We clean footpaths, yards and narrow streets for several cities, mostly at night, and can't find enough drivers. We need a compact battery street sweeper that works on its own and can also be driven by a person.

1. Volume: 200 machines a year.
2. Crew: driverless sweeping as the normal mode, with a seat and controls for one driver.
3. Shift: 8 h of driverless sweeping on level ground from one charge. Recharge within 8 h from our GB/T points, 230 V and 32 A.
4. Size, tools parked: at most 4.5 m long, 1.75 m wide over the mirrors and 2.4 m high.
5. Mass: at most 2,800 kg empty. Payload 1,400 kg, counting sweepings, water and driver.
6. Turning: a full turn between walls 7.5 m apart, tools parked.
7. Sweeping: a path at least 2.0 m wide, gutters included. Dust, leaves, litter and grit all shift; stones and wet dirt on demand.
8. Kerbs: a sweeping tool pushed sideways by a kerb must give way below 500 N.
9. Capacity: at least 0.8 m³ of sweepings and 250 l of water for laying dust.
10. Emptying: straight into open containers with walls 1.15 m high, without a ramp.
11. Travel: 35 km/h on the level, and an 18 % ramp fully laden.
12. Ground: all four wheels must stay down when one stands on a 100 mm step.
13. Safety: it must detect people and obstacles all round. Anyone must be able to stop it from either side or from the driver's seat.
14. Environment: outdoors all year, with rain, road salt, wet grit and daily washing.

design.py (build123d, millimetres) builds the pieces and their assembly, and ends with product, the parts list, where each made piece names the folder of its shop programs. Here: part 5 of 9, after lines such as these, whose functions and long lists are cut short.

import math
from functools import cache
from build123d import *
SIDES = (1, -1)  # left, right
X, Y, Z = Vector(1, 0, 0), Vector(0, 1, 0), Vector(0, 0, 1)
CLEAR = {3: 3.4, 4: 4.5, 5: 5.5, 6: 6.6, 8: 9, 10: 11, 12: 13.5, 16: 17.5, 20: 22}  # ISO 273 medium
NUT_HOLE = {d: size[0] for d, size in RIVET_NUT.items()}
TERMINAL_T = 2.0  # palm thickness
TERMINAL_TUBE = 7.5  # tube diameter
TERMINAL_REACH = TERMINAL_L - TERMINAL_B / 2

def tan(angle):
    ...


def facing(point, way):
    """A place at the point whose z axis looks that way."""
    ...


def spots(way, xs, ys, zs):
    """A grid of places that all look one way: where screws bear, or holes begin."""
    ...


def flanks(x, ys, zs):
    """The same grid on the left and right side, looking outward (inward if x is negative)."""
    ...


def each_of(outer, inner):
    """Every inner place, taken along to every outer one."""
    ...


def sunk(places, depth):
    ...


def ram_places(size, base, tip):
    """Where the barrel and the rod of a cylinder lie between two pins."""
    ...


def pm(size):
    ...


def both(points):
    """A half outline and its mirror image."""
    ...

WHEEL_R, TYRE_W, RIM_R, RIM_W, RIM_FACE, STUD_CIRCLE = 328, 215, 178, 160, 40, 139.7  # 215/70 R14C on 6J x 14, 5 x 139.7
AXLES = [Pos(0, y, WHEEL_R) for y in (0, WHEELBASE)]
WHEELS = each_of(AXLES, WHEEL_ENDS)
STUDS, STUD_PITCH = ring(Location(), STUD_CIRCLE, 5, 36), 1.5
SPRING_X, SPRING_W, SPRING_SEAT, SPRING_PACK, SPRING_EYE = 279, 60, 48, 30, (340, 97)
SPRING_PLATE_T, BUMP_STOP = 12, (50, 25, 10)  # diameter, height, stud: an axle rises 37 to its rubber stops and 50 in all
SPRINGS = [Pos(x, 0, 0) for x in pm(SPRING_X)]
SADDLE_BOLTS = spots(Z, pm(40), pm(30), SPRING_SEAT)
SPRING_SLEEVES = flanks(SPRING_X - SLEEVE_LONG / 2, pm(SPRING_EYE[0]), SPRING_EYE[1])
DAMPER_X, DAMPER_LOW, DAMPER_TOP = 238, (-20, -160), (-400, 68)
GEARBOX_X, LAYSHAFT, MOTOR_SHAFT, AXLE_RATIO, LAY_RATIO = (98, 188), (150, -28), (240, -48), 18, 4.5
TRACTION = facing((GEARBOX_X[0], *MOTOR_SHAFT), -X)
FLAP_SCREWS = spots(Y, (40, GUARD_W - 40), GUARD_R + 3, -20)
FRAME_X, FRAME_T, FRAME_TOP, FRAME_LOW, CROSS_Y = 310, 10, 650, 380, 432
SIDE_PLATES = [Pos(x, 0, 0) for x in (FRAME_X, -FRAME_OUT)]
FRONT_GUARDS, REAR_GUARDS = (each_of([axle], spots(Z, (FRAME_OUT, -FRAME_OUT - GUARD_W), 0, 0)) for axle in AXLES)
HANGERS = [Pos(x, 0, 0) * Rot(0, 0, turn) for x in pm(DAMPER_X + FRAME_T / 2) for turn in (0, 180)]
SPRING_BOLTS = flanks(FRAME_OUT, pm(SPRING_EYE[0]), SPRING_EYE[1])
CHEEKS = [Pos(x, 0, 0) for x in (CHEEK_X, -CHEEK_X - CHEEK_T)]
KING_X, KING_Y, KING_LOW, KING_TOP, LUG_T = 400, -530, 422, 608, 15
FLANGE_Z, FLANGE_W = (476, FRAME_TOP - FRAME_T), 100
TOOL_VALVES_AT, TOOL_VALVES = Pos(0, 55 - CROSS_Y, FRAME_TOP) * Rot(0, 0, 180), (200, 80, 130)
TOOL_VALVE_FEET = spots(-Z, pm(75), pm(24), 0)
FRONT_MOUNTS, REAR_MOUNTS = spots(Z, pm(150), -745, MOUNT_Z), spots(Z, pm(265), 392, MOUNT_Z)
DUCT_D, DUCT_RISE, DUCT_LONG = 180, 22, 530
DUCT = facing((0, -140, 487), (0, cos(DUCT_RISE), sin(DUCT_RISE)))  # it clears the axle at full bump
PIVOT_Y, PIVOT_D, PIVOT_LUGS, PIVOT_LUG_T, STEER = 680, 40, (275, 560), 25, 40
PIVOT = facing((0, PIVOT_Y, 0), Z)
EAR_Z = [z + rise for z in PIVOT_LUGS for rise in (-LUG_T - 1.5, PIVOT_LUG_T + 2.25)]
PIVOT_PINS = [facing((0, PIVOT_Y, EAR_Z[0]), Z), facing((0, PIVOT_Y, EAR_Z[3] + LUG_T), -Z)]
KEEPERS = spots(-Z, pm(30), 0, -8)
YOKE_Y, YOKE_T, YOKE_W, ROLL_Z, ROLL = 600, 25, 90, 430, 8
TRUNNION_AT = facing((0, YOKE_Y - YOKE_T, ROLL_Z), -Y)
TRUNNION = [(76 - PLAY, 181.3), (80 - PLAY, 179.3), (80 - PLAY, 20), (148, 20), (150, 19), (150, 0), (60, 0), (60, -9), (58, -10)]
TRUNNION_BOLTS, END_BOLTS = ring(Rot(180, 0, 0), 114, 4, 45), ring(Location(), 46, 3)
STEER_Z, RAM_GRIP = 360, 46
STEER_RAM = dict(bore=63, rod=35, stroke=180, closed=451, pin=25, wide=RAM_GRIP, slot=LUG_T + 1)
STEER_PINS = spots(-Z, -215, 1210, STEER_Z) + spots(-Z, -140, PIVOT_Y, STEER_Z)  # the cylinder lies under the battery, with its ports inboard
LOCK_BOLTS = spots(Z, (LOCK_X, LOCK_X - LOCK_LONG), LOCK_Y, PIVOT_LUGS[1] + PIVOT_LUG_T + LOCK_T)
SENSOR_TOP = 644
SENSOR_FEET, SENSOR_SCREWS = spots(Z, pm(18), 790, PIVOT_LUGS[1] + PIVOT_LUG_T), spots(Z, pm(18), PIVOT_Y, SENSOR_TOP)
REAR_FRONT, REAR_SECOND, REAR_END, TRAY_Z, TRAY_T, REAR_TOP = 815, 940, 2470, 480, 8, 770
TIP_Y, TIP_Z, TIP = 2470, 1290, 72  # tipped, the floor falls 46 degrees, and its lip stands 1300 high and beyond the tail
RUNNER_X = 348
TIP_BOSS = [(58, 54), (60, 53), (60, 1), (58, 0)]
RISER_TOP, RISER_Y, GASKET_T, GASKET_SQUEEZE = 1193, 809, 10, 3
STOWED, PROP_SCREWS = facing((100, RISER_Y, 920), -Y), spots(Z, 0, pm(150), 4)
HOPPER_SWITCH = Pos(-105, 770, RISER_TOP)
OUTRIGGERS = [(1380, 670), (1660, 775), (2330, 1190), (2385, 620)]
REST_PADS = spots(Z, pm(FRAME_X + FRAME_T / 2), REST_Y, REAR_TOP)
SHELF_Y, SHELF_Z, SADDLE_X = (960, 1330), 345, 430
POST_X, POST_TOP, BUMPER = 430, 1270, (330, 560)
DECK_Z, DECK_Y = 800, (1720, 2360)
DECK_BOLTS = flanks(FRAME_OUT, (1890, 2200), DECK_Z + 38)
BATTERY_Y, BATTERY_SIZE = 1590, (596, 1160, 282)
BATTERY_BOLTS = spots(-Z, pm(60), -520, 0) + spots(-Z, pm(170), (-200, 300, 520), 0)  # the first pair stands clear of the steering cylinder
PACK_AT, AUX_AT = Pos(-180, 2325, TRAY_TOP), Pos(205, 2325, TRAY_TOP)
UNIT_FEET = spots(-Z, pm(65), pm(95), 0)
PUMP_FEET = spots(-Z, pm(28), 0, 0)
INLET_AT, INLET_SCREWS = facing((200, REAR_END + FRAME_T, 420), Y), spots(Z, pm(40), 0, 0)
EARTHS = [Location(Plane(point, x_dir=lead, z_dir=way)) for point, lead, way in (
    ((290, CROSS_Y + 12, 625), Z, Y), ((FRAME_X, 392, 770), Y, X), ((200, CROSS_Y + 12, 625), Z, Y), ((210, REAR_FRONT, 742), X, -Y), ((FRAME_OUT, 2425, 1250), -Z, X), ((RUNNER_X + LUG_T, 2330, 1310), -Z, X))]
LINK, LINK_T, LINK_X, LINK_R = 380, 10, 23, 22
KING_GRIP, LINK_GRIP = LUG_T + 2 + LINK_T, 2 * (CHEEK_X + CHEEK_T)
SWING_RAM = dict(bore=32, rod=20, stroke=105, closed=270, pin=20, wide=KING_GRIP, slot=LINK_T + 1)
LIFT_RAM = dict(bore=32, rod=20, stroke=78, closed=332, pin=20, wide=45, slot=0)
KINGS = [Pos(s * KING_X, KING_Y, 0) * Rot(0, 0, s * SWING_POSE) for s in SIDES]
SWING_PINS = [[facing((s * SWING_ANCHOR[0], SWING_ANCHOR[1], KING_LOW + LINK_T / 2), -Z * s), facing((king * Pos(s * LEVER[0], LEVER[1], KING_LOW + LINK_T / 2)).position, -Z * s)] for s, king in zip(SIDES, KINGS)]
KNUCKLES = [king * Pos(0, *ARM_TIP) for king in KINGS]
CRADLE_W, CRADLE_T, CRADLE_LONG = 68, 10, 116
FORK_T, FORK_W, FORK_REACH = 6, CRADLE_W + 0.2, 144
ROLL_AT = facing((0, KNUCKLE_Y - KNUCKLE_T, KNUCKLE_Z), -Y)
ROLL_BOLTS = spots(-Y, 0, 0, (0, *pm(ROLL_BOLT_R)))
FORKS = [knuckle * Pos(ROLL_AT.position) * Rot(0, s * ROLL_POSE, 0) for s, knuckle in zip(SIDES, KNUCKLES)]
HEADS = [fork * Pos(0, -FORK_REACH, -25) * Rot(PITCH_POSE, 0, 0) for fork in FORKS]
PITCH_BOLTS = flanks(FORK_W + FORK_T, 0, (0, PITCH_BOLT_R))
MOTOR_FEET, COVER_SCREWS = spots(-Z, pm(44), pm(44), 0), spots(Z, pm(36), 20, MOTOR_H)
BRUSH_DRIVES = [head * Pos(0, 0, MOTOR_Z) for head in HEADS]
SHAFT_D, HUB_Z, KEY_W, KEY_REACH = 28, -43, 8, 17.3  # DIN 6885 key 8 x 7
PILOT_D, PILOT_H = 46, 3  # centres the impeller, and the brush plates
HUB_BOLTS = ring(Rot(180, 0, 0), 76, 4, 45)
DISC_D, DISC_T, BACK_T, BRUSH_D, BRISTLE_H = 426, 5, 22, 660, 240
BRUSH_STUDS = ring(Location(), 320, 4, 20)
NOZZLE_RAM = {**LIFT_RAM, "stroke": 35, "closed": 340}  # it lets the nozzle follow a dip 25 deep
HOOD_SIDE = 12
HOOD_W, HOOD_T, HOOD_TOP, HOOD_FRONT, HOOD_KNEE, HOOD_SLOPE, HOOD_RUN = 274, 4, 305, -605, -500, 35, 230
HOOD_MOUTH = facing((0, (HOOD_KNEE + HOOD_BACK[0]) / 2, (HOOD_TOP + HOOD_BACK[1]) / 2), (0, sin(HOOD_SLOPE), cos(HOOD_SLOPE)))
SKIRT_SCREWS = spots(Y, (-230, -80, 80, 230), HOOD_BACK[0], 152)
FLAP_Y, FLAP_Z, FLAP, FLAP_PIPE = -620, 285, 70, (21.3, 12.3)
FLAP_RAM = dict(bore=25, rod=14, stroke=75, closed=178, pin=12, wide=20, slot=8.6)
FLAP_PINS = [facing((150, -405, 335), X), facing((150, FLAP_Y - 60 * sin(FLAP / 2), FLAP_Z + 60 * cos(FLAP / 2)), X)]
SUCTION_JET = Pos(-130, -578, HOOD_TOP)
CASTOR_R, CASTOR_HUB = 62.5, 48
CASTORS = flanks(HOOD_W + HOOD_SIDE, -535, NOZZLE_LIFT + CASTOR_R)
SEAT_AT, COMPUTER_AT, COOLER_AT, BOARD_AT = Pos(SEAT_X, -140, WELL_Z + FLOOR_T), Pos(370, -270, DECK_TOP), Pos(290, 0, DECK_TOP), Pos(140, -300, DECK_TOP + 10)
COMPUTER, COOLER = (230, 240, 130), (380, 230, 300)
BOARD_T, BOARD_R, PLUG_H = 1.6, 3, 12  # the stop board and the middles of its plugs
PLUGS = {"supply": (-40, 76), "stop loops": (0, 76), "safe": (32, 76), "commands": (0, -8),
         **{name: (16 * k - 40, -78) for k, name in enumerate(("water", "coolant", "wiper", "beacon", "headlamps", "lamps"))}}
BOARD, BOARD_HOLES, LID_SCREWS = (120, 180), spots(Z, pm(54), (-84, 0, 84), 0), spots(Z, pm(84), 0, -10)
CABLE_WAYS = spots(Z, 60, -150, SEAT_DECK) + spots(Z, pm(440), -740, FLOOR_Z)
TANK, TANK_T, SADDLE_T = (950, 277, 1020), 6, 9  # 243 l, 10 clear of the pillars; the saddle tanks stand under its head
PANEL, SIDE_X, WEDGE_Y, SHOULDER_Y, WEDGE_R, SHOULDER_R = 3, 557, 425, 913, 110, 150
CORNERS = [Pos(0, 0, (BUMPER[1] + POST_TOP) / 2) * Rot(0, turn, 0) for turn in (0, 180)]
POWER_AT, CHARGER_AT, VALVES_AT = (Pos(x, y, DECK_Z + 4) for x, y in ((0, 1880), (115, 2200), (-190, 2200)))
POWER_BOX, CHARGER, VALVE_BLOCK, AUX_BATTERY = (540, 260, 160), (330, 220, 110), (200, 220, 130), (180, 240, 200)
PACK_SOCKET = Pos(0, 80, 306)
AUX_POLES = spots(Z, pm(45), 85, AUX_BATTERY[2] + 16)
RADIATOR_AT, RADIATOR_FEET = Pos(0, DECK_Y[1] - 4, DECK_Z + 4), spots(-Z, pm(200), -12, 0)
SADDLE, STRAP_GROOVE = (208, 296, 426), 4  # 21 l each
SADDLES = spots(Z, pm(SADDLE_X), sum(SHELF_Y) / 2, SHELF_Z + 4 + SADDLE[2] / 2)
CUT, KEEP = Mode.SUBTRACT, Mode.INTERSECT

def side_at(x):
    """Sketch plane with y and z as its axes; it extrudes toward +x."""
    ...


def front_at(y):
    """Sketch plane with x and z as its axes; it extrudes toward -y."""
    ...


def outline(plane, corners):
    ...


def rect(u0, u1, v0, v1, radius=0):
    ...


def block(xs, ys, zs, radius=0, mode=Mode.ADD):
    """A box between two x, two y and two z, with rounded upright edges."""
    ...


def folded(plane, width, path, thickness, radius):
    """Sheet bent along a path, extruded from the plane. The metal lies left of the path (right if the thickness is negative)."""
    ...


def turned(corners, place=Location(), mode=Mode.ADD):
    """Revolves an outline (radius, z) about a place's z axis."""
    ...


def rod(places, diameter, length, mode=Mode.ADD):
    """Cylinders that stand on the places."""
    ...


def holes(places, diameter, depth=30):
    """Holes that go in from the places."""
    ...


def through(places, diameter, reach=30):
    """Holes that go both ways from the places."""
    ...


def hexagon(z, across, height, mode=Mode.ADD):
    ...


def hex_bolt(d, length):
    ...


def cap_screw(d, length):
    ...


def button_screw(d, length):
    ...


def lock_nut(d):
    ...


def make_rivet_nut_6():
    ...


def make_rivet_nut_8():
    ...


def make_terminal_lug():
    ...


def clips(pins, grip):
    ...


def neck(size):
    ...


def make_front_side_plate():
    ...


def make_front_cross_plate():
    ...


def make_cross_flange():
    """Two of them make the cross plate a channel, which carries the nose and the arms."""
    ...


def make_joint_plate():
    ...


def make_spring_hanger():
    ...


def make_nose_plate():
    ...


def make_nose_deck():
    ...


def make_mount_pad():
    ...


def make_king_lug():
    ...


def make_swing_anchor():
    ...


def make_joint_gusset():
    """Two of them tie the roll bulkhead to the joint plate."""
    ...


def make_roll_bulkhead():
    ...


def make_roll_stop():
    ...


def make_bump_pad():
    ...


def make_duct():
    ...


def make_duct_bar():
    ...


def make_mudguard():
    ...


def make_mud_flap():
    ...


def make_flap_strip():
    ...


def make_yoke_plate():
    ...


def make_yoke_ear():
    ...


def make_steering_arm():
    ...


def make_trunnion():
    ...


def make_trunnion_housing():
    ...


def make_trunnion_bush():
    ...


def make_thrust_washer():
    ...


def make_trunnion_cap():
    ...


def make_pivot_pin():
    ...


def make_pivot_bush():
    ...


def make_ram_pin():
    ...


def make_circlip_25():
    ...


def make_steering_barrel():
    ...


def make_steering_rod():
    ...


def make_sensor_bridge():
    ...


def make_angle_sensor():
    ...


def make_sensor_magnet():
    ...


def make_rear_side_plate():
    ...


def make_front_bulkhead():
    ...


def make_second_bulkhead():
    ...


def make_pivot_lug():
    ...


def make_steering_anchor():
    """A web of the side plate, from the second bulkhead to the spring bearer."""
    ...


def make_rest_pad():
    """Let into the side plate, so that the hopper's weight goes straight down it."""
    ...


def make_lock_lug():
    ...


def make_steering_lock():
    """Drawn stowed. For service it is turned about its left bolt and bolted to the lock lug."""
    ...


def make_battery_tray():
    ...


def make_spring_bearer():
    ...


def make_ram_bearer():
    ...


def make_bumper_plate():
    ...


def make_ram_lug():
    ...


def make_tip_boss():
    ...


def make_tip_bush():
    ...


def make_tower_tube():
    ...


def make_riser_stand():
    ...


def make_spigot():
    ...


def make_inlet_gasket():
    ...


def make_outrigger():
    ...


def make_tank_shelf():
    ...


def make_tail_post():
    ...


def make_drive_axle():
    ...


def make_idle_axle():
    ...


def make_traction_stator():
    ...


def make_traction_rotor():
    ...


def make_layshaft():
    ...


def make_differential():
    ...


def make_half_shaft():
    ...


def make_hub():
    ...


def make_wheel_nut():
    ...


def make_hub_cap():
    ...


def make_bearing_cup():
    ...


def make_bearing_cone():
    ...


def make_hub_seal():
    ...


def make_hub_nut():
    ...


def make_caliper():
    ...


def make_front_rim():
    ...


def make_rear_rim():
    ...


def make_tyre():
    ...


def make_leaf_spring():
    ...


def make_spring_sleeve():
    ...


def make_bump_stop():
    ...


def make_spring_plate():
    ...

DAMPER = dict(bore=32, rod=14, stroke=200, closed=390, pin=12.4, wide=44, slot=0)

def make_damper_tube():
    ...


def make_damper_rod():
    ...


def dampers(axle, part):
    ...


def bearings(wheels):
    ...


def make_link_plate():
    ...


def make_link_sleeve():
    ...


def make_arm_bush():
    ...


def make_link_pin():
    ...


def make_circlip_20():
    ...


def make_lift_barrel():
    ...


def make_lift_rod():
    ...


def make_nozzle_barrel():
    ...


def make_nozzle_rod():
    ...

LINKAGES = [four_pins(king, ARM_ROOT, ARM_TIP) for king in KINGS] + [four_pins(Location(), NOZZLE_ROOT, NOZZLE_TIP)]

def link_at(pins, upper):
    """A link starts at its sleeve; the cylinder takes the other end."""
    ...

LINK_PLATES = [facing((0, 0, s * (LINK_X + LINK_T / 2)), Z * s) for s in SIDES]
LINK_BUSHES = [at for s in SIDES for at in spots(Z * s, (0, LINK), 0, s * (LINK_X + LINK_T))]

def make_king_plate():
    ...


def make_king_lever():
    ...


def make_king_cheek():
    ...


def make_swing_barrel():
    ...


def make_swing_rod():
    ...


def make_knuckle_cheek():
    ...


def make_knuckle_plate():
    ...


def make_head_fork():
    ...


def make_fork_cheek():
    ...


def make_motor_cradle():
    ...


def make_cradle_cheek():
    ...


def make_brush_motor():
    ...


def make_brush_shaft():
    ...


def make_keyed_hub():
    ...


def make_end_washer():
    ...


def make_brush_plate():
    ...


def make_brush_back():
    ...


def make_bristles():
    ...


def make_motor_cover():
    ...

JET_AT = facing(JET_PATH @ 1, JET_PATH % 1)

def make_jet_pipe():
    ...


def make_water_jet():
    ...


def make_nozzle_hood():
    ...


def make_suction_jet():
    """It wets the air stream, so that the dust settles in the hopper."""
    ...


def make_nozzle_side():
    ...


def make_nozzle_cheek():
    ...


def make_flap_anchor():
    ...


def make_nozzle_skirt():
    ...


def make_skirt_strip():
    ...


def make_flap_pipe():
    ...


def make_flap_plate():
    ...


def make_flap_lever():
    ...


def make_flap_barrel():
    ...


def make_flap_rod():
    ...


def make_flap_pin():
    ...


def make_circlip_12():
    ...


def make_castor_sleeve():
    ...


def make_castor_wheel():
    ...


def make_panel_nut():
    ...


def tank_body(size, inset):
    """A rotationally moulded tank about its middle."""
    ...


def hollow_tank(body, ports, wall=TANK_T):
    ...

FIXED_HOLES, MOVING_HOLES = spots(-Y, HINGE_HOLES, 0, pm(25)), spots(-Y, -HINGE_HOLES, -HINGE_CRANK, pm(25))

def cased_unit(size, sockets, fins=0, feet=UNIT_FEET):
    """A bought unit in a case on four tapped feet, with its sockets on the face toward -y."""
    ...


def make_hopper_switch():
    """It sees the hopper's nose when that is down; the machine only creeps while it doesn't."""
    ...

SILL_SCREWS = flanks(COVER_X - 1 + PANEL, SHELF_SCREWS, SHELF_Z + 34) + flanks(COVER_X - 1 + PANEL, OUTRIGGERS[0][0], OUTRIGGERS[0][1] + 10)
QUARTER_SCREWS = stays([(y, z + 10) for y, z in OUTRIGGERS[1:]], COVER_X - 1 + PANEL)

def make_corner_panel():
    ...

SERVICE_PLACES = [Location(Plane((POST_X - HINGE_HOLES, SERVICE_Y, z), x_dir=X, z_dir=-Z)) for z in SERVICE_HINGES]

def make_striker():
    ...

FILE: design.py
# ================================================================ units on the rear frame
def make_battery():
    wide, long, high = BATTERY_SIZE
    with BuildPart() as battery:
        block(pm(wide / 2), pm(long / 2), (0, high), 20)
        rod(spots(-Y, (-235, 235), -long / 2, 160), 40, 30)
        holes(BATTERY_BOLTS, 12, 24)
    return battery.part


def make_equipment_deck():
    with BuildPart() as deck:
        folded(front_at(DECK_Y[1]), DECK_Y[1] - DECK_Y[0], both([(-FRAME_X + 0.2, DECK_Z + 56), (-FRAME_X + 0.2, DECK_Z)]), 4, 4)
        through(DECK_BOLTS, NUT_HOLE[8])
        through(each_of([POWER_AT, CHARGER_AT, VALVES_AT], UNIT_FEET) + each_of([RADIATOR_AT], RADIATOR_FEET), CLEAR[8])
    return deck.part


def make_power_box():
    return cased_unit(POWER_BOX, 8, 20)


def make_charger():
    return cased_unit(CHARGER, 3, 14)


def make_valve_block():
    return cased_unit(VALVE_BLOCK, 4, 3)


def make_tool_valves():
    return cased_unit(TOOL_VALVES, 4, 6, TOOL_VALVE_FEET)


def make_hydraulic_pack():
    with BuildPart() as pack:
        block(pm(110), pm(130), (0, 130), 15)
        rod([Pos(0, 30, 130)], 150, 160)
        rod([PACK_SOCKET * Pos(0, 0, -16)], 26, 16)
        block(pm(60), (-115, -55), (130, 190), 5)
        rod([Pos(88, 108, 130)], 28, 70)  # the hand pump's socket, behind the service door
        holes(UNIT_FEET, 8, 18)
    return pack.part


def make_auxiliary_battery():
    with BuildPart() as battery:
        block(pm(AUX_BATTERY[0] / 2), pm(AUX_BATTERY[1] / 2), (0, AUX_BATTERY[2]), 12)
        rod(sunk(AUX_POLES, 16), 20, 16)
        holes(UNIT_FEET, 8, 18)
    return battery.part


def make_pump():
    with BuildPart() as pump:
        turned([(0, 0), (42, 0), (42, 110), (48, 110), (48, 160, 8), (0, 160)])
        rod(spots(Z, pm(25), 0, 160), 14, 20)
        holes(PUMP_FEET, 6, 12)
    return pump.part


def make_radiator():
    with BuildPart() as radiator:
        block(pm(240), (-28, 4), (0, 330), 5)
        turned([(0, 0), (150, 0), (150, 28), (142, 28), (142, 8), (45, 8), (45, 28), (0, 28)], facing((0, 4, 170), Y))
        holes(RADIATOR_FEET, 8, 16)
    return radiator.part


def make_charging_inlet():
    with BuildPart() as inlet:
        block(pm(50), pm(38), (0, 6), 10)
        turned([(0, -45), (28, -45), (28, 6), (32, 6), (32, 26, 4), (0, 26)])
        through(INLET_SCREWS, CLEAR[6])
    return inlet.part


def saddle_tank(inset):
    _, long, high = (v / 2 - inset for v in SADDLE)
    floor = 15.3 + inset * tan(15)  # half the width of the groove in which the strap lies
    with BuildPart() as body:
        add(tank_body(SADDLE, inset))
        steps = both([(floor, 0), (floor + 10 / tan(30), 10), (SADDLE[0], 10)])
        loft([outline(side_at(x), rect(*pm(long + rise + 0.2), -SADDLE[2], high - STRAP_GROOVE + rise, 21 - inset + rise)) for x, rise in sorted(steps)], ruled=True, mode=KEEP)
    return body.part


SADDLE_PORTS = [(at, 16) for at in spots(-Y, 45, -SADDLE[1] / 2, pm(40 - SADDLE[2] / 2))]  # outlet and vent


@cache
def make_saddle_tank():
    return hollow_tank(saddle_tank, SADDLE_PORTS, SADDLE_T)


SADDLE_FEET = spots(Z, 0, pm((SHELF_Y[1] - SHELF_Y[0]) / 2 - 14), -SADDLE[2] / 2)


@cache
def make_saddle_strap():
    _, long, high = (v / 2 for v in SADDLE)
    with BuildPart() as strap:
        folded(side_at(-15), 30, both([(-long - 36, -high), (-long, -high), (-long, high - STRAP_GROOVE, 20)]), 2, 2)
        through(SADDLE_FEET, CLEAR[8])
    return strap.part


def make_hopper_prop():
    """A channel that is laid over a tipping cylinder's rod, so that it can't close during service."""
    with BuildPart() as prop:
        folded(front_at(235), 470, [(-24, 50), (-24, 0), (24, 0), (24, 50)], 4, 4)
        through(PROP_SCREWS, CLEAR[6])
    return prop.part

# ================================================================ stop board
def make_stop_board():
    with BuildPart() as board:
        block(pm(BOARD[0] / 2), pm(BOARD[1] / 2), (0, BOARD_T), BOARD_R)
        through(BOARD_HOLES, 3.2)
    return board.part


@cache
def make_board_spacer():
    with BuildPart() as spacer:
        hexagon(-10, 5.5, 10)
        rod([Pos(0, 0, -16)], 3, 6)
        holes([Location()], 3, 6)
    return spacer.part


def make_board_cover():
    with BuildPart() as cover:
        folded(front_at(BOARD[1] / 2 + 10), BOARD[1] + 20, both([(-96, -10), (-68, -10), (-68, 36)]), 2, 2)
        through(LID_SCREWS, CLEAR[6], 6)
    return cover.part
# ================================================================ cables and hoses
# Ties every 300 mm, band clamps, tees and the plugs on bought units are left off, and a twin hose or a cable of several cores is drawn as one
ORANGE, LOOM, HOSE, WATER, EARTH = "orange rubber", "black plastic", "black rubber", "blue plastic", "green plastic"


def on(body, *points, frame=Location()):
    return [(body, (frame * Pos(p)).position) for p in points]


def cable(d, finish, *runs):
    """A cable through the points of its runs; at each it heads from the one before to the one after."""
    bodies, points = zip(*(point for run in runs for point in run))
    legs = [(b - a).normalized() for a, b in zip(points, points[1:])]
    return {"d": d, "finish": finish, "through": [[body, p, (a + b).normalized()] for body, p, a, b in zip(bodies, points, legs[:1] + legs, legs + legs[-1:])]}


def into(body, place, depth=0, lead=30):
    """The last straight of a cable, which meets a place head-on; a negative lead comes from behind it."""
    return on(body, (0, 0, lead - depth), (0, 0, -depth), frame=place)


def socket(body, unit, size, count, k, lead=30):
    """A cable's first straight, out of the k-th socket of a cased unit."""
    return into(body, unit * facing(((k + 0.5 - count / 2) * 45, -size[1] / 2 - 16, size[2] / 2), -Y), lead=lead)[::-1]


def port(name, size, pins, k=0, lead=25):
    """The end of a hose on a cylinder's k-th port."""
    x = neck(size) + (size["stroke"] + size["bore"] / 2 if k else 12)
    return into(name + " barrel", ram_places(size, *pins)[0] * Pos(x, 0, 0.55 * size["bore"] + 10), lead=lead)


def trunk(x, drop=0):
    """Forward over the battery, in an arch past the centre joint that is longer than full lock and full roll ask, and on under the cab."""
    return (on("rear", (x, 1540, 790), (x, 1300, 785), (x, 1000, 785), (x, 850, 785), (x * 1.05, 775, 830)) + on("yoke", (x * 1.25, 640, 1020 + drop), (x, 520, 900))
            + on("front", (x * 0.8, 460, 765 + drop), (x * 0.8, 330, 760 + drop)))


def past_pivot(s, k):
    """Up beside the tower and along the tipping axis, where a cable only twists, to the hopper's side; k is its place in the bundle."""
    y, z = TIP_Y - 14 * (k % 2), TIP_Z - 8 + 14 * k
    return on("rear", (s * (385 + 6 * k), 2380, 1130), (s * (385 + 6 * k), y - 30, 1235 + 10 * k), (s * 412, y, z)) + on("hopper", (s * 505, y, z), (s * (540 - 6 * k), y - 35, 1350), (s * (540 - 6 * k), 2390, 1430))


def stroke_sensor(name, size, pins):
    """The end of a lead in the side of a cylinder's tail, beside its first port."""
    return into(name + " barrel", ram_places(size, *pins)[0] * Pos(neck(size) + 32, 0, 0.6 * size["bore"]), lead=22)


def power(k):
    return socket("rear", POWER_AT, POWER_BOX, 8, k)


def valves(k):
    return socket("rear", VALVES_AT, VALVE_BLOCK, 4, k, 25)


def tool_valves(k):
    return socket("front", TOOL_VALVES_AT, TOOL_VALVES, 4, k, 25)


def earth(body, k):
    """Out of a ring terminal's barrel."""
    return on(body, (TERMINAL_REACH, 0, TERMINAL_TUBE / 2), (TERMINAL_REACH + 18, 0, 8), frame=EARTHS[k])


def caliper(body, k):
    """Into a brake caliper from inboard."""
    return into(body, WHEELS[k] * facing((-120, 0, -73), -Z), lead=25)


def board(name):
    """Off a plug on the stop board, and out at the nearer end of its cover."""
    x, y = PLUGS[name]
    way = math.copysign(1, y)
    return on("front", (x, y, BOARD_T + PLUG_H), (x, y + way * 12, 27), (x, way * 110, 27), frame=BOARD_AT)


def computer(k):
    return socket("front", COMPUTER_AT, COMPUTER, 4, k)


def below_deck(dx, dy):
    """From the stop board down through the seat deck."""
    return on("front", (dx + 10, dy - 20, 42), (dx, dy, 2), (dx, dy, -45), frame=CABLE_WAYS[0])


def aft(start, k):
    """From the front of the seat deck round the board, down, and along the low-voltage side to the rear body; k is the cable's place in the bundle."""
    way = on("front", (50, -432, 935 + 2 * k), (36, -300, 925 + 3 * k), (36, -200, 930 + 2 * k)) * (start[-1][1].Y < BOARD_AT.position.Y)
    return start + way + below_deck(6 * (k % 4) - 10, 7 * (k // 4) - 10) + on("front", (50, -110, 790 - k), (-20, 20, 765 - k), (-120, 170, 765 - k)) + trunk(-146 - 4 * k)[::-1]


def to_tail(s, k):
    """On past the power box and out through a side plate."""
    return on("rear", (s * 240, 1640, 800), (s * 288, 1730, 830 + 6 * k), (s * 288, 2000, 905 + 6 * k)) + tower_window(s, 5 + k / 2)


def power_face(x):
    """Into the row of small plugs on the power box."""
    return into("rear", POWER_AT * facing((x, -POWER_BOX[1] / 2, 35), -Y), lead=60)


def up_pillar(start, s, k):
    """Across the floor and up behind a front pillar."""
    return start + on("front", (s * 100 + 180, -462, 930), (s * 430, -460, 880), (s * 476, -530, 780), (s * 474, -690, 770), (s * 472, -752 + 5 * k, 820), *((s * 472, -775 + 6 * k, z) for z in (920, 1050, 1400)))

def over_king(s, k):
    """Over the top of a king pin, where swinging the arm only bends a cable; k is its place in the bundle."""
    y, z = 14 * (k % 2) - 7, KING_TOP + 36 + 14 * (k // 2)
    return on("front", (s * 280, y - 490, z - 10), (s * KING_X, KING_Y + y, z)) + on(("left swing", "right swing")[s < 0], (s * (y - 30), -70, z), frame=KINGS[s < 0])


def to_arm(s, z, k):
    """Through the front cross plate, over the king pin and in a bow along a brush arm's inner side."""
    side, king = ("left", "right")[s < 0], KINGS[s < 0]
    return (on("front", (s * 150, -380, z), (s * 160, -470, z)) + over_king(s, k) + on(f"{side} upper link", (-s * 58, -190, z + 15), (-s * 58, -340, z + 65), frame=king)
            + on(f"{side} knuckle", (-s * 70, -470, z + 75), frame=king))


def tower_window(s, k):
    """Out through the window of a rear side plate, behind the sweep of the tipping cylinder; k is its place in the bundle."""
    z = 925 + 16 * k
    return on("rear", (s * 250, 2110, z + 25), (s * 270, 2270, z + 20), (s * 315, 2320, z), (s * 375, 2335, z))


BRAKE_PORT = on("rear", (0, -85, 190), (0, -88, 225), frame=PACK_AT)


if __name__ == "__main__":
    assembly = Compound(children=[
        # front frame
        Location() * make_joint_plate(),  # Joint plate-1
        *[at * make_front_side_plate() for at in SIDE_PLATES],  # Front side plate
        *[at * make_cross_flange() for at in spots(Z, 0, 0, FLANGE_Z)],  # Cross flange
        Location() * make_front_cross_plate(),  # Front cross plate-1
        *[at * make_spring_hanger() for at in each_of(AXLES[:1], HANGERS)],  # Spring hanger
        *[at * make_bump_pad() for at in spots(Z, pm(SPRING_X), 0, TRAY_Z)],  # Bump pad
        TRUNNION_AT * Pos(0, 0, 23) * make_trunnion_housing(),  # Trunnion housing-1
        *[at * make_joint_gusset() for at in spots(Z, 0, 0, PIVOT_LUGS)],  # Joint gusset
        Location() * make_roll_bulkhead(),  # Roll bulkhead-1
        *[at * make_roll_stop() for at in [Pos(0, 0, ROLL_Z) * Rot(0, s * ROLL, 0) * Pos(0, 0, 150) * Rot(0, 90 - 90 * s, 0) for s in SIDES]],  # Roll stop
        sunk([TRUNNION_AT], -23.5)[0] * make_trunnion_bush(),  # Trunnion bush-1
        sunk([TRUNNION_AT], -137)[0] * make_trunnion_bush(),  # Trunnion bush-2
        *[at * make_king_lug() for at in spots(Z, pm(KING_X), KING_Y, (KING_LOW - 2 - LUG_T, KING_TOP + 2))],  # King lug
        *[at * make_nose_plate() for at in CHEEKS],  # Nose plate
        *[at * make_swing_anchor() for at in [Pos(0, 0, KING_LOW + 5) * Rot(0, turn, 0) for turn in (0, 180)]],  # Swing anchor
        Location() * make_nose_deck(),  # Nose deck-1
        *[at * make_mount_pad() for at in REAR_MOUNTS],  # Mount pad
        *[at * make_duct_bar() for at in [DUCT * Pos(0, -DUCT_D / 2 - 15, z) * Rot(0, 90, 0) * Pos(0, 0, -FRAME_X) for z in (70, 270)]],  # Duct bar
        DUCT * make_duct(),  # Duct-1
        *[at * make_mudguard() for at in FRONT_GUARDS],  # Mudguard
        TOOL_VALVES_AT * make_tool_valves(),  # Tool valves-1
        *[at * cap_screw(8, 20) for at in sunk(each_of([TOOL_VALVES_AT], TOOL_VALVE_FEET), -FRAME_T)],  # Keeper screw
        # centre joint
        ram_places(STEER_RAM, *STEER_PINS)[0] * make_steering_barrel(),  # Steering barrel-1
        ram_places(STEER_RAM, *STEER_PINS)[1] * make_steering_rod(),  # Steering rod-1
        Location() * make_yoke_plate(),  # Yoke plate-1
        Location() * make_steering_arm(),  # Steering arm-1
        *[at * make_yoke_ear() for at in spots(Z, 0, PIVOT_Y, EAR_Z)],  # Yoke ear
        TRUNNION_AT * make_trunnion(),  # Trunnion-1
        *[at * cap_screw(16, 45) for at in each_of([TRUNNION_AT], sunk(TRUNNION_BOLTS, -YOKE_T))],  # Trunnion bolt
        *[at * make_pivot_pin() for at in PIVOT_PINS],  # Pivot pin
        *[at * cap_screw(8, 20) for at in each_of(PIVOT_PINS, KEEPERS)],  # Keeper screw
        PIVOT * Pos(0, 0, PIVOT_PINS[1].position.Z + 8) * make_sensor_magnet(),  # Sensor magnet-1
        Location() * make_sensor_bridge(),  # Sensor bridge-1
        PIVOT * Pos(0, 0, SENSOR_TOP) * make_angle_sensor(),  # Angle sensor-1
        *[at * cap_screw(5, 12) for at in sunk(SENSOR_SCREWS, -3)],  # Angle sensor screw
        *[at * cap_screw(8, 20) for at in sunk(SENSOR_FEET, -3)],  # Sensor bridge screw
        Pos(0, 0, LOCK_BOLTS[0].position.Z) * make_steering_lock(),  # Steering lock-1
        *[at * hex_bolt(16, 30) for at in LOCK_BOLTS],  # Lock bolt
        sunk(STEER_PINS, RAM_GRIP / 2)[0] * make_ram_pin(),  # Ram pin-1
        sunk(STEER_PINS, RAM_GRIP / 2)[1] * make_ram_pin(),  # Ram pin-2
        clips(sunk(STEER_PINS, RAM_GRIP / 2), RAM_GRIP)[0] * make_circlip_25(),  # Circlip 25-1
        clips(sunk(STEER_PINS, RAM_GRIP / 2), RAM_GRIP)[1] * make_circlip_25(),  # Circlip 25-2
        # rear frame
        Location() * make_second_bulkhead(),  # Second bulkhead-1
        Location() * make_front_bulkhead(),  # Front bulkhead-1
        *[at * make_rear_side_plate() for at in SIDE_PLATES],  # Rear side plate
        Location() * make_battery_tray(),  # Battery tray-1
        Location() * make_spring_bearer(),  # Spring bearer-1
        Location() * make_ram_bearer(),  # Ram bearer-1
        *[at * make_spring_hanger() for at in each_of(AXLES[1:], HANGERS)],  # Spring hanger
        Location() * make_bumper_plate(),  # Bumper plate-1
        *[at * make_ram_lug() for at in spots(Z, pm(RUNNER_X + LUG_T / 2), 0, 0)],  # Ram lug
        facing((-FRAME_X, TIP_Y - 45, TIP_Z - 100), X) * make_tower_tube(),  # Tower tube-1
        *[at * make_tip_boss() for at in flanks(RUNNER_X - 2 - TIP_BOSS[0][1], TIP_Y, TIP_Z)],  # Tip boss
        *[at * make_pivot_lug() for at in spots(Z, 0, 0, PIVOT_LUGS)],  # Pivot lug
        *[at * make_pivot_bush() for at in spots(Z, 0, PIVOT_Y, [z + PIVOT_LUG_T for z in PIVOT_LUGS])],  # Pivot bush
        Location() * make_steering_anchor(),  # Steering anchor-1
        Location() * make_lock_lug(),  # Lock lug-1
        Location() * make_riser_stand(),  # Riser stand-1
        facing((0, PIVOT_Y, RISER_TOP - 6), -Z) * make_spigot(),  # Spigot-1
        *[at * make_mudguard() for at in REAR_GUARDS],  # Mudguard
        *[at * make_tank_shelf() for at in [Pos(0, sum(SHELF_Y) / 2, 0) * Rot(0, 0, turn) for turn in (0, 180)]],  # Tank shelf
        *[at * make_outrigger() for at in [Pos(0, y, z) * Rot(0, 0, turn) for turn in (0, 180) for y, z in OUTRIGGERS]],  # Outrigger
        *[at * make_rest_pad() for at in REST_PADS],  # Rest pad
        *[at * make_tail_post() for at in spots(Z, pm(POST_X), REAR_END + FRAME_T - 20, BUMPER[1])],  # Tail post
        *[at * make_corner_panel() for at in CORNERS],  # Corner panel
        Location() * make_striker(),  # Striker-1
        *[at * make_tip_bush() for at in flanks(RUNNER_X - 2, TIP_Y, TIP_Z) + flanks(TIP_BOSS[0][1] + 2 - RUNNER_X, TIP_Y, TIP_Z)],  # Tip bush
        *[at * make_rivet_nut_6() for at in sunk(SILL_SCREWS + QUARTER_SCREWS, PANEL) + each_of(SERVICE_PLACES, FIXED_HOLES) + each_of(REAR_GUARDS, FLAP_SCREWS)],  # Rivet nut 6
        *[at * make_rivet_nut_8() for at in each_of(SADDLES, SADDLE_FEET)],  # Rivet nut 8
        HOPPER_SWITCH * make_hopper_switch(),  # Hopper switch-1
        HOPPER_SWITCH * Pos(0, 0, -6) * make_panel_nut(),  # Panel nut-1
        PIVOT * Pos(0, 0, RISER_TOP) * make_inlet_gasket(),  # Inlet gasket-1
        TRUNNION_AT * Pos(0, 0, 20) * make_thrust_washer(),  # Thrust washer-1
        TRUNNION_AT * Pos(0, 0, 178) * make_thrust_washer(),  # Thrust washer-2
        TRUNNION_AT * Pos(0, 0, TRUNNION[0][1]) * make_trunnion_cap(),  # Trunnion cap-1
        *[at * hex_bolt(12, 30) for at in each_of([TRUNNION_AT], sunk(END_BOLTS, -TRUNNION[0][1] - 12))],  # Trunnion cap bolt
        # front axle
        AXLES[0] * make_drive_axle(),  # Drive axle-1
        AXLES[0] * TRACTION * make_traction_stator(),  # Traction stator-1
        AXLES[0] * TRACTION * make_traction_rotor(),  # Traction rotor-1
        AXLES[0] * facing((GEARBOX_X[0], *LAYSHAFT), X) * make_layshaft(),  # Layshaft-1
        WHEELS[0] * make_differential(),  # Differential-1
        WHEELS[1] * make_half_shaft(),  # Half shaft-1
        *[at * make_bearing_cone() for at in bearings(WHEELS[:2])],  # Front bearing cone
        *[at * make_hub_nut() for at in sunk(WHEELS[:2], -54)],  # Front hub nut
        *[at * make_caliper() for at in WHEELS[:2]],  # Front caliper
        WHEELS[0] * make_hub(),  # Front hub-1
        *[at * make_bearing_cup() for at in bearings([WHEELS[0]])],  # Front bearing cup
        WHEELS[0] * Pos(0, 0, -57) * make_hub_seal(),  # Front hub seal-1
        WHEELS[1] * make_hub(),  # Front hub-2
        *[at * make_bearing_cup() for at in bearings([WHEELS[1]])],  # Front bearing cup
        WHEELS[1] * Pos(0, 0, -57) * make_hub_seal(),  # Front hub seal-2
        *[at * make_leaf_spring() for at in each_of(AXLES[:1], SPRINGS)],  # Leaf spring
        *[at * make_spring_sleeve() for at in each_of(AXLES[:1], SPRING_SLEEVES)],  # Spring sleeve
        *[at * make_spring_plate() for at in each_of(AXLES[:1], sunk(SPRINGS, -SPRING_SEAT - SPRING_PACK))],  # Spring plate
        *[at * make_bump_stop() for at in each_of(AXLES[:1], sunk(SPRINGS, -SPRING_SEAT - SPRING_PACK - SPRING_PLATE_T))],  # Bump stop
        *[at * hex_bolt(12, 60) for at in each_of(AXLES[:1], each_of(SPRINGS, sunk(SADDLE_BOLTS, -SPRING_PACK - SPRING_PLATE_T)))],  # Saddle bolt
        *[at * hex_bolt(16, 110) for at in each_of(AXLES[:1], SPRING_BOLTS)],  # Spring bolt
        *[at * lock_nut(16) for at in each_of(AXLES[:1], spots(-X, DAMPER_X, pm(SPRING_EYE[0]), SPRING_EYE[1]))],  # Spring nut
        *[at * lock_nut(16) for at in each_of(AXLES[:1], spots(X, -DAMPER_X, pm(SPRING_EYE[0]), SPRING_EYE[1]))],  # Spring nut
        *[at * make_damper_tube() for at in dampers(AXLES[0], 0)],  # Damper tube
        *[at * make_damper_rod() for at in dampers(AXLES[0], 1)],  # Damper rod
        *[at * hex_bolt(12, 60) for at in each_of(AXLES[:1], flanks(DAMPER["wide"] - DAMPER_X, *DAMPER_LOW))],  # Saddle bolt
        *[at * hex_bolt(12, 70) for at in each_of(AXLES[:1], flanks(DAMPER["wide"] - DAMPER_X, *DAMPER_TOP))],  # Damper bolt
        *[at * lock_nut(12) for at in each_of(AXLES[:1], flanks(DAMPER_X + FRAME_T, *DAMPER_TOP))],  # Damper nut
        # rear axle
        AXLES[1] * make_idle_axle(),  # Idle axle-1
        *[at * make_bearing_cone() for at in bearings(WHEELS[2:])],  # Rear bearing cone
        *[at * make_hub_nut() for at in sunk(WHEELS[2:], -54)],  # Rear hub nut
        *[at * make_caliper() for at in WHEELS[2:]],  # Rear caliper
        WHEELS[2] * make_hub(),  # Rear hub-1
        *[at * make_bearing_cup() for at in bearings([WHEELS[2]])],  # Rear bearing cup
        WHEELS[2] * Pos(0, 0, -57) * make_hub_seal(),  # Rear hub seal-1
        WHEELS[2] * make_hub_cap(),  # Hub cap-1
        WHEELS[3] * make_hub(),  # Rear hub-2
        *[at * make_bearing_cup() for at in bearings([WHEELS[3]])],  # Rear bearing cup
        WHEELS[3] * Pos(0, 0, -57) * make_hub_seal(),  # Rear hub seal-2
        WHEELS[3] * make_hub_cap(),  # Hub cap-2
        *[at * make_leaf_spring() for at in each_of(AXLES[1:], SPRINGS)],  # Leaf spring
        *[at * make_spring_sleeve() for at in each_of(AXLES[1:], SPRING_SLEEVES)],  # Spring sleeve
        *[at * make_spring_plate() for at in each_of(AXLES[1:], sunk(SPRINGS, -SPRING_SEAT - SPRING_PACK))],  # Spring plate
        *[at * make_bump_stop() for at in each_of(AXLES[1:], sunk(SPRINGS, -SPRING_SEAT - SPRING_PACK - SPRING_PLATE_T))],  # Bump stop
        *[at * hex_bolt(12, 60) for at in each_of(AXLES[1:], each_of(SPRINGS, sunk(SADDLE_BOLTS, -SPRING_PACK - SPRING_PLATE_T)))],  # Saddle bolt
        *[at * hex_bolt(16, 110) for at in each_of(AXLES[1:], SPRING_BOLTS)],  # Spring bolt
        *[at * lock_nut(16) for at in each_of(AXLES[1:], flanks(-DAMPER_X, pm(SPRING_EYE[0]), SPRING_EYE[1]))],  # Spring nut
        *[at * make_damper_tube() for at in dampers(AXLES[1], 0)],  # Damper tube
        *[at * make_damper_rod() for at in dampers(AXLES[1], 1)],  # Damper rod
        *[at * hex_bolt(12, 60) for at in each_of(AXLES[1:], flanks(DAMPER["wide"] - DAMPER_X, *DAMPER_LOW))],  # Saddle bolt
        *[at * hex_bolt(12, 70) for at in each_of(AXLES[1:], flanks(DAMPER["wide"] - DAMPER_X, *DAMPER_TOP))],  # Damper bolt
        *[at * lock_nut(12) for at in each_of(AXLES[1:], flanks(DAMPER_X + FRAME_T, *DAMPER_TOP))],  # Damper nut
        *[at * make_mud_flap() for at in REAR_GUARDS],  # Mud flap
        *[at * make_flap_strip() for at in REAR_GUARDS],  # Flap strip
        *[at * hex_bolt(6, 25) for at in each_of(REAR_GUARDS, sunk(FLAP_SCREWS, -8))],  # Strip screw
        # wheels
        WHEELS[0] * make_front_rim(),  # Front rim-1
        WHEELS[0] * make_tyre(),  # Tyre-1
        *[at * make_wheel_nut() for at in each_of([WHEELS[0]], sunk(STUDS, -RIM_FACE - 8))],  # Wheel nut
        WHEELS[2] * make_rear_rim(),  # Rear rim-1
        WHEELS[2] * make_tyre(),  # Tyre-2
        *[at * make_wheel_nut() for at in each_of([WHEELS[2]], sunk(STUDS, -RIM_FACE - 8))],  # Wheel nut
        WHEELS[1] * make_front_rim(),  # Front rim-2
        WHEELS[1] * make_tyre(),  # Tyre-3
        *[at * make_wheel_nut() for at in each_of([WHEELS[1]], sunk(STUDS, -RIM_FACE - 8))],  # Wheel nut
        WHEELS[3] * make_rear_rim(),  # Rear rim-2
        WHEELS[3] * make_tyre(),  # Tyre-4
        *[at * make_wheel_nut() for at in each_of([WHEELS[3]], sunk(STUDS, -RIM_FACE - 8))],  # Wheel nut
        # service prop, stowed on the riser stand
        STOWED * make_hopper_prop(),  # Hopper prop-1
        *[at * hex_bolt(6, 10) for at in each_of([STOWED], PROP_SCREWS)],  # Prop screw
        *[at * make_terminal_lug() for at in EARTHS[0:3:2]],  # Earth terminal
        *[at * cap_screw(6, 10) for at in sunk(EARTHS[0:3:2], -TERMINAL_T)],  # Earth screw
        *[at * make_terminal_lug() for at in EARTHS[3:5]],  # Earth terminal
        *[at * cap_screw(6, 10) for at in sunk(EARTHS[3:5], -TERMINAL_T)],  # Earth screw
        # suction nozzle
        link_at(LINKAGES[2], True) * Pos(0, 0, -LINK_X) * make_link_sleeve(),  # Link sleeve-1
        *[at * make_link_plate() for at in each_of([link_at(LINKAGES[2], True)], LINK_PLATES)],  # Link plate
        *[at * make_arm_bush() for at in each_of([link_at(LINKAGES[2], True)], LINK_BUSHES)],  # Arm bush
        ram_places(NOZZLE_RAM, *LINKAGES[2][::3])[0] * make_nozzle_barrel(),  # Nozzle barrel-1
        ram_places(NOZZLE_RAM, *LINKAGES[2][::3])[1] * make_nozzle_rod(),  # Nozzle rod-1
        link_at(LINKAGES[2], False) * Pos(0, 0, -LINK_X) * make_link_sleeve(),  # Link sleeve-2
        *[at * make_link_plate() for at in each_of([link_at(LINKAGES[2], False)], LINK_PLATES)],  # Link plate
        *[at * make_arm_bush() for at in each_of([link_at(LINKAGES[2], False)], LINK_BUSHES)],  # Arm bush
        Location() * make_nozzle_hood(),  # Nozzle hood-1
        *[at * make_nozzle_side() for at in spots(Z, (HOOD_W, -HOOD_W - HOOD_SIDE), 0, 0)],  # Nozzle side
        *[at * make_nozzle_cheek() for at in CHEEKS],  # Nozzle cheek
        HOOD_MOUTH * make_spigot(),  # Spigot-2
        Location() * make_flap_anchor(),  # Flap anchor-1
        SUCTION_JET * make_suction_jet(),  # Suction jet-1
        SUCTION_JET * Pos(0, 0, -HOOD_T) * make_panel_nut(),  # Jet nut-1
        *[at * make_rivet_nut_6() for at in SKIRT_SCREWS],  # Rivet nut 6
        Location() * make_nozzle_skirt(),  # Nozzle skirt-1
        Location() * make_skirt_strip(),  # Skirt strip-1
        *[at * hex_bolt(6, 25) for at in sunk(SKIRT_SCREWS, -9)],  # Strip screw
        facing((0.5 - HOOD_W, FLAP_Y, FLAP_Z), X) * make_flap_pipe(),  # Flap pipe-1
        Location() * make_flap_plate(),  # Flap plate-1
        Location() * make_flap_lever(),  # Flap lever-1
        *[at * hex_bolt(12, 40) for at in flanks(HOOD_W + HOOD_SIDE, FLAP_Y, FLAP_Z)],  # Flap pivot
        ram_places(FLAP_RAM, *FLAP_PINS)[0] * make_flap_barrel(),  # Flap barrel-1
        ram_places(FLAP_RAM, *FLAP_PINS)[1] * make_flap_rod(),  # Flap rod-1
        sunk(FLAP_PINS, 10)[0] * make_flap_pin(),  # Flap pin-1
        sunk(FLAP_PINS, 10)[1] * make_flap_pin(),  # Flap pin-2
        clips(sunk(FLAP_PINS, 10), 20)[0] * make_circlip_12(),  # Circlip 12-1
        clips(sunk(FLAP_PINS, 10), 20)[1] * make_circlip_12(),  # Circlip 12-2
        CASTORS[0] * make_castor_sleeve(),  # Castor sleeve-1
        CASTORS[0] * make_castor_wheel(),  # Castor wheel-1
        CASTORS[1] * make_castor_sleeve(),  # Castor sleeve-2
        CASTORS[1] * make_castor_wheel(),  # Castor wheel-2
        *[at * hex_bolt(12, 60) for at in sunk(CASTORS, -CASTOR_HUB)],  # Saddle bolt
        *[at * make_link_pin() for at in sunk(LINKAGES[2][:2], LINK_GRIP / 2)],  # Link pin
        *[at * make_link_pin() for at in sunk(LINKAGES[2][2:], LINK_GRIP / 2)],  # Link pin
        *[at * make_circlip_20() for at in clips(sunk(LINKAGES[2][:2], LINK_GRIP / 2), LINK_GRIP)],  # Circlip 20
        *[at * make_circlip_20() for at in clips(sunk(LINKAGES[2][2:], LINK_GRIP / 2), LINK_GRIP)],  # Circlip 20
        # left brush arm
        ram_places(SWING_RAM, *SWING_PINS[0])[0] * make_swing_barrel(),  # Swing barrel-1
        ram_places(SWING_RAM, *SWING_PINS[0])[1] * make_swing_rod(),  # Swing rod-1
        KINGS[0] * Pos(0, 0, KING_LOW + LINK_T / 2) * Rot(0, 180 * 0, 0) * make_king_lever(),  # King lever-1
        *[at * make_king_cheek() for at in each_of([KINGS[0]], CHEEKS)],  # King cheek
        KINGS[0] * Pos(0, 0, KING_TOP - LINK_T / 2) * make_king_plate(),  # King plate-1
        *[at * make_arm_bush() for at in each_of([KINGS[0]], [facing((0, 0, KING_LOW), -Z), Pos(0, 0, KING_TOP)])],  # Arm bush
        link_at(LINKAGES[0], True) * Pos(0, 0, -LINK_X) * make_link_sleeve(),  # Link sleeve-3
        *[at * make_link_plate() for at in each_of([link_at(LINKAGES[0], True)], LINK_PLATES)],  # Link plate
        *[at * make_arm_bush() for at in each_of([link_at(LINKAGES[0], True)], LINK_BUSHES)],  # Arm bush
        ram_places(LIFT_RAM, *LINKAGES[0][::3])[0] * make_lift_barrel(),  # Lift barrel-1
        ram_places(LIFT_RAM, *LINKAGES[0][::3])[1] * make_lift_rod(),  # Lift rod-1
        link_at(LINKAGES[0], False) * Pos(0, 0, -LINK_X) * make_link_sleeve(),  # Link sleeve-4
        *[at * make_link_plate() for at in each_of([link_at(LINKAGES[0], False)], LINK_PLATES)],  # Link plate
        *[at * make_arm_bush() for at in each_of([link_at(LINKAGES[0], False)], LINK_BUSHES)],  # Arm bush
        KNUCKLES[0] * make_knuckle_plate(),  # Knuckle plate-1
        *[at * make_knuckle_cheek() for at in each_of([KNUCKLES[0]], CHEEKS)],  # Knuckle cheek
        *[at * make_link_pin() for at in sunk(LINKAGES[0][:2], LINK_GRIP / 2)],  # Link pin
        *[at * make_link_pin() for at in sunk(LINKAGES[0][2:], LINK_GRIP / 2)],  # Link pin
        *[at * make_circlip_20() for at in clips(sunk(LINKAGES[0][:2], LINK_GRIP / 2), LINK_GRIP)],  # Circlip 20
        *[at * make_circlip_20() for at in clips(sunk(LINKAGES[0][2:], LINK_GRIP / 2), LINK_GRIP)],  # Circlip 20
        FORKS[0] * make_head_fork(),  # Head fork-1
        *[at * make_fork_cheek() for at in each_of([FORKS[0]], spots(Z, (FORK_W, -FORK_W - FORK_T), 0, 0))],  # Fork cheek
        *[at * hex_bolt(10, 16) for at in each_of([KNUCKLES[0] * Pos(ROLL_AT.position) * Pos(0, -FORK_T, 0)], ROLL_BOLTS)],  # Tilt bolt
        BRUSH_DRIVES[0] * make_brush_motor(),  # Brush motor-1
        BRUSH_DRIVES[0] * make_brush_shaft(),  # Brush shaft-1
        HEADS[0] * make_motor_cradle(),  # Motor cradle-1
        *[at * make_cradle_cheek() for at in each_of([HEADS[0]], spots(Z, (CRADLE_W - CRADLE_T, -CRADLE_W), 0, 0))],  # Cradle cheek
        *[at * cap_screw(8, 20) for at in each_of([BRUSH_DRIVES[0]], sunk(MOTOR_FEET, -6))],  # Motor screw
        BRUSH_DRIVES[0] * Pos(0, 0, HUB_Z) * make_keyed_hub(),  # Hub-1
        BRUSH_DRIVES[0] * Pos(0, 0, HUB_Z - PILOT_H - 5) * make_end_washer(),  # End washer-1
        BRUSH_DRIVES[0] * facing((0, 0, HUB_Z - PILOT_H - 5), -Z) * hex_bolt(10, 25),  # End bolt-1
        BRUSH_DRIVES[0] * Pos(0, 0, HUB_Z - DISC_T) * make_brush_plate(),  # Brush plate-1
        *[at * hex_bolt(8, 16) for at in each_of([BRUSH_DRIVES[0] * Pos(0, 0, HUB_Z - DISC_T)], HUB_BOLTS)],  # Hub bolt
        BRUSH_DRIVES[0] * Pos(0, 0, HUB_Z - DISC_T) * make_brush_back(),  # Brush back-1
        BRUSH_DRIVES[0] * Pos(0, 0, HUB_Z - DISC_T) * make_bristles(),  # Bristles-1
        *[at * lock_nut(10) for at in each_of([BRUSH_DRIVES[0] * Pos(0, 0, HUB_Z)], BRUSH_STUDS)],  # Brush nut
        BRUSH_DRIVES[0] * make_motor_cover(),  # Motor cover-1
        BRUSH_DRIVES[0] * make_jet_pipe(),  # Jet pipe-1
        BRUSH_DRIVES[0] * JET_AT * make_water_jet(),  # Water jet-1
        *[at * button_screw(6, 12) for at in each_of([BRUSH_DRIVES[0]], sunk(COVER_SCREWS, -2))],  # Cover screw
        *[at * hex_bolt(10, 16) for at in each_of([HEADS[0]], PITCH_BOLTS)],  # Tilt bolt
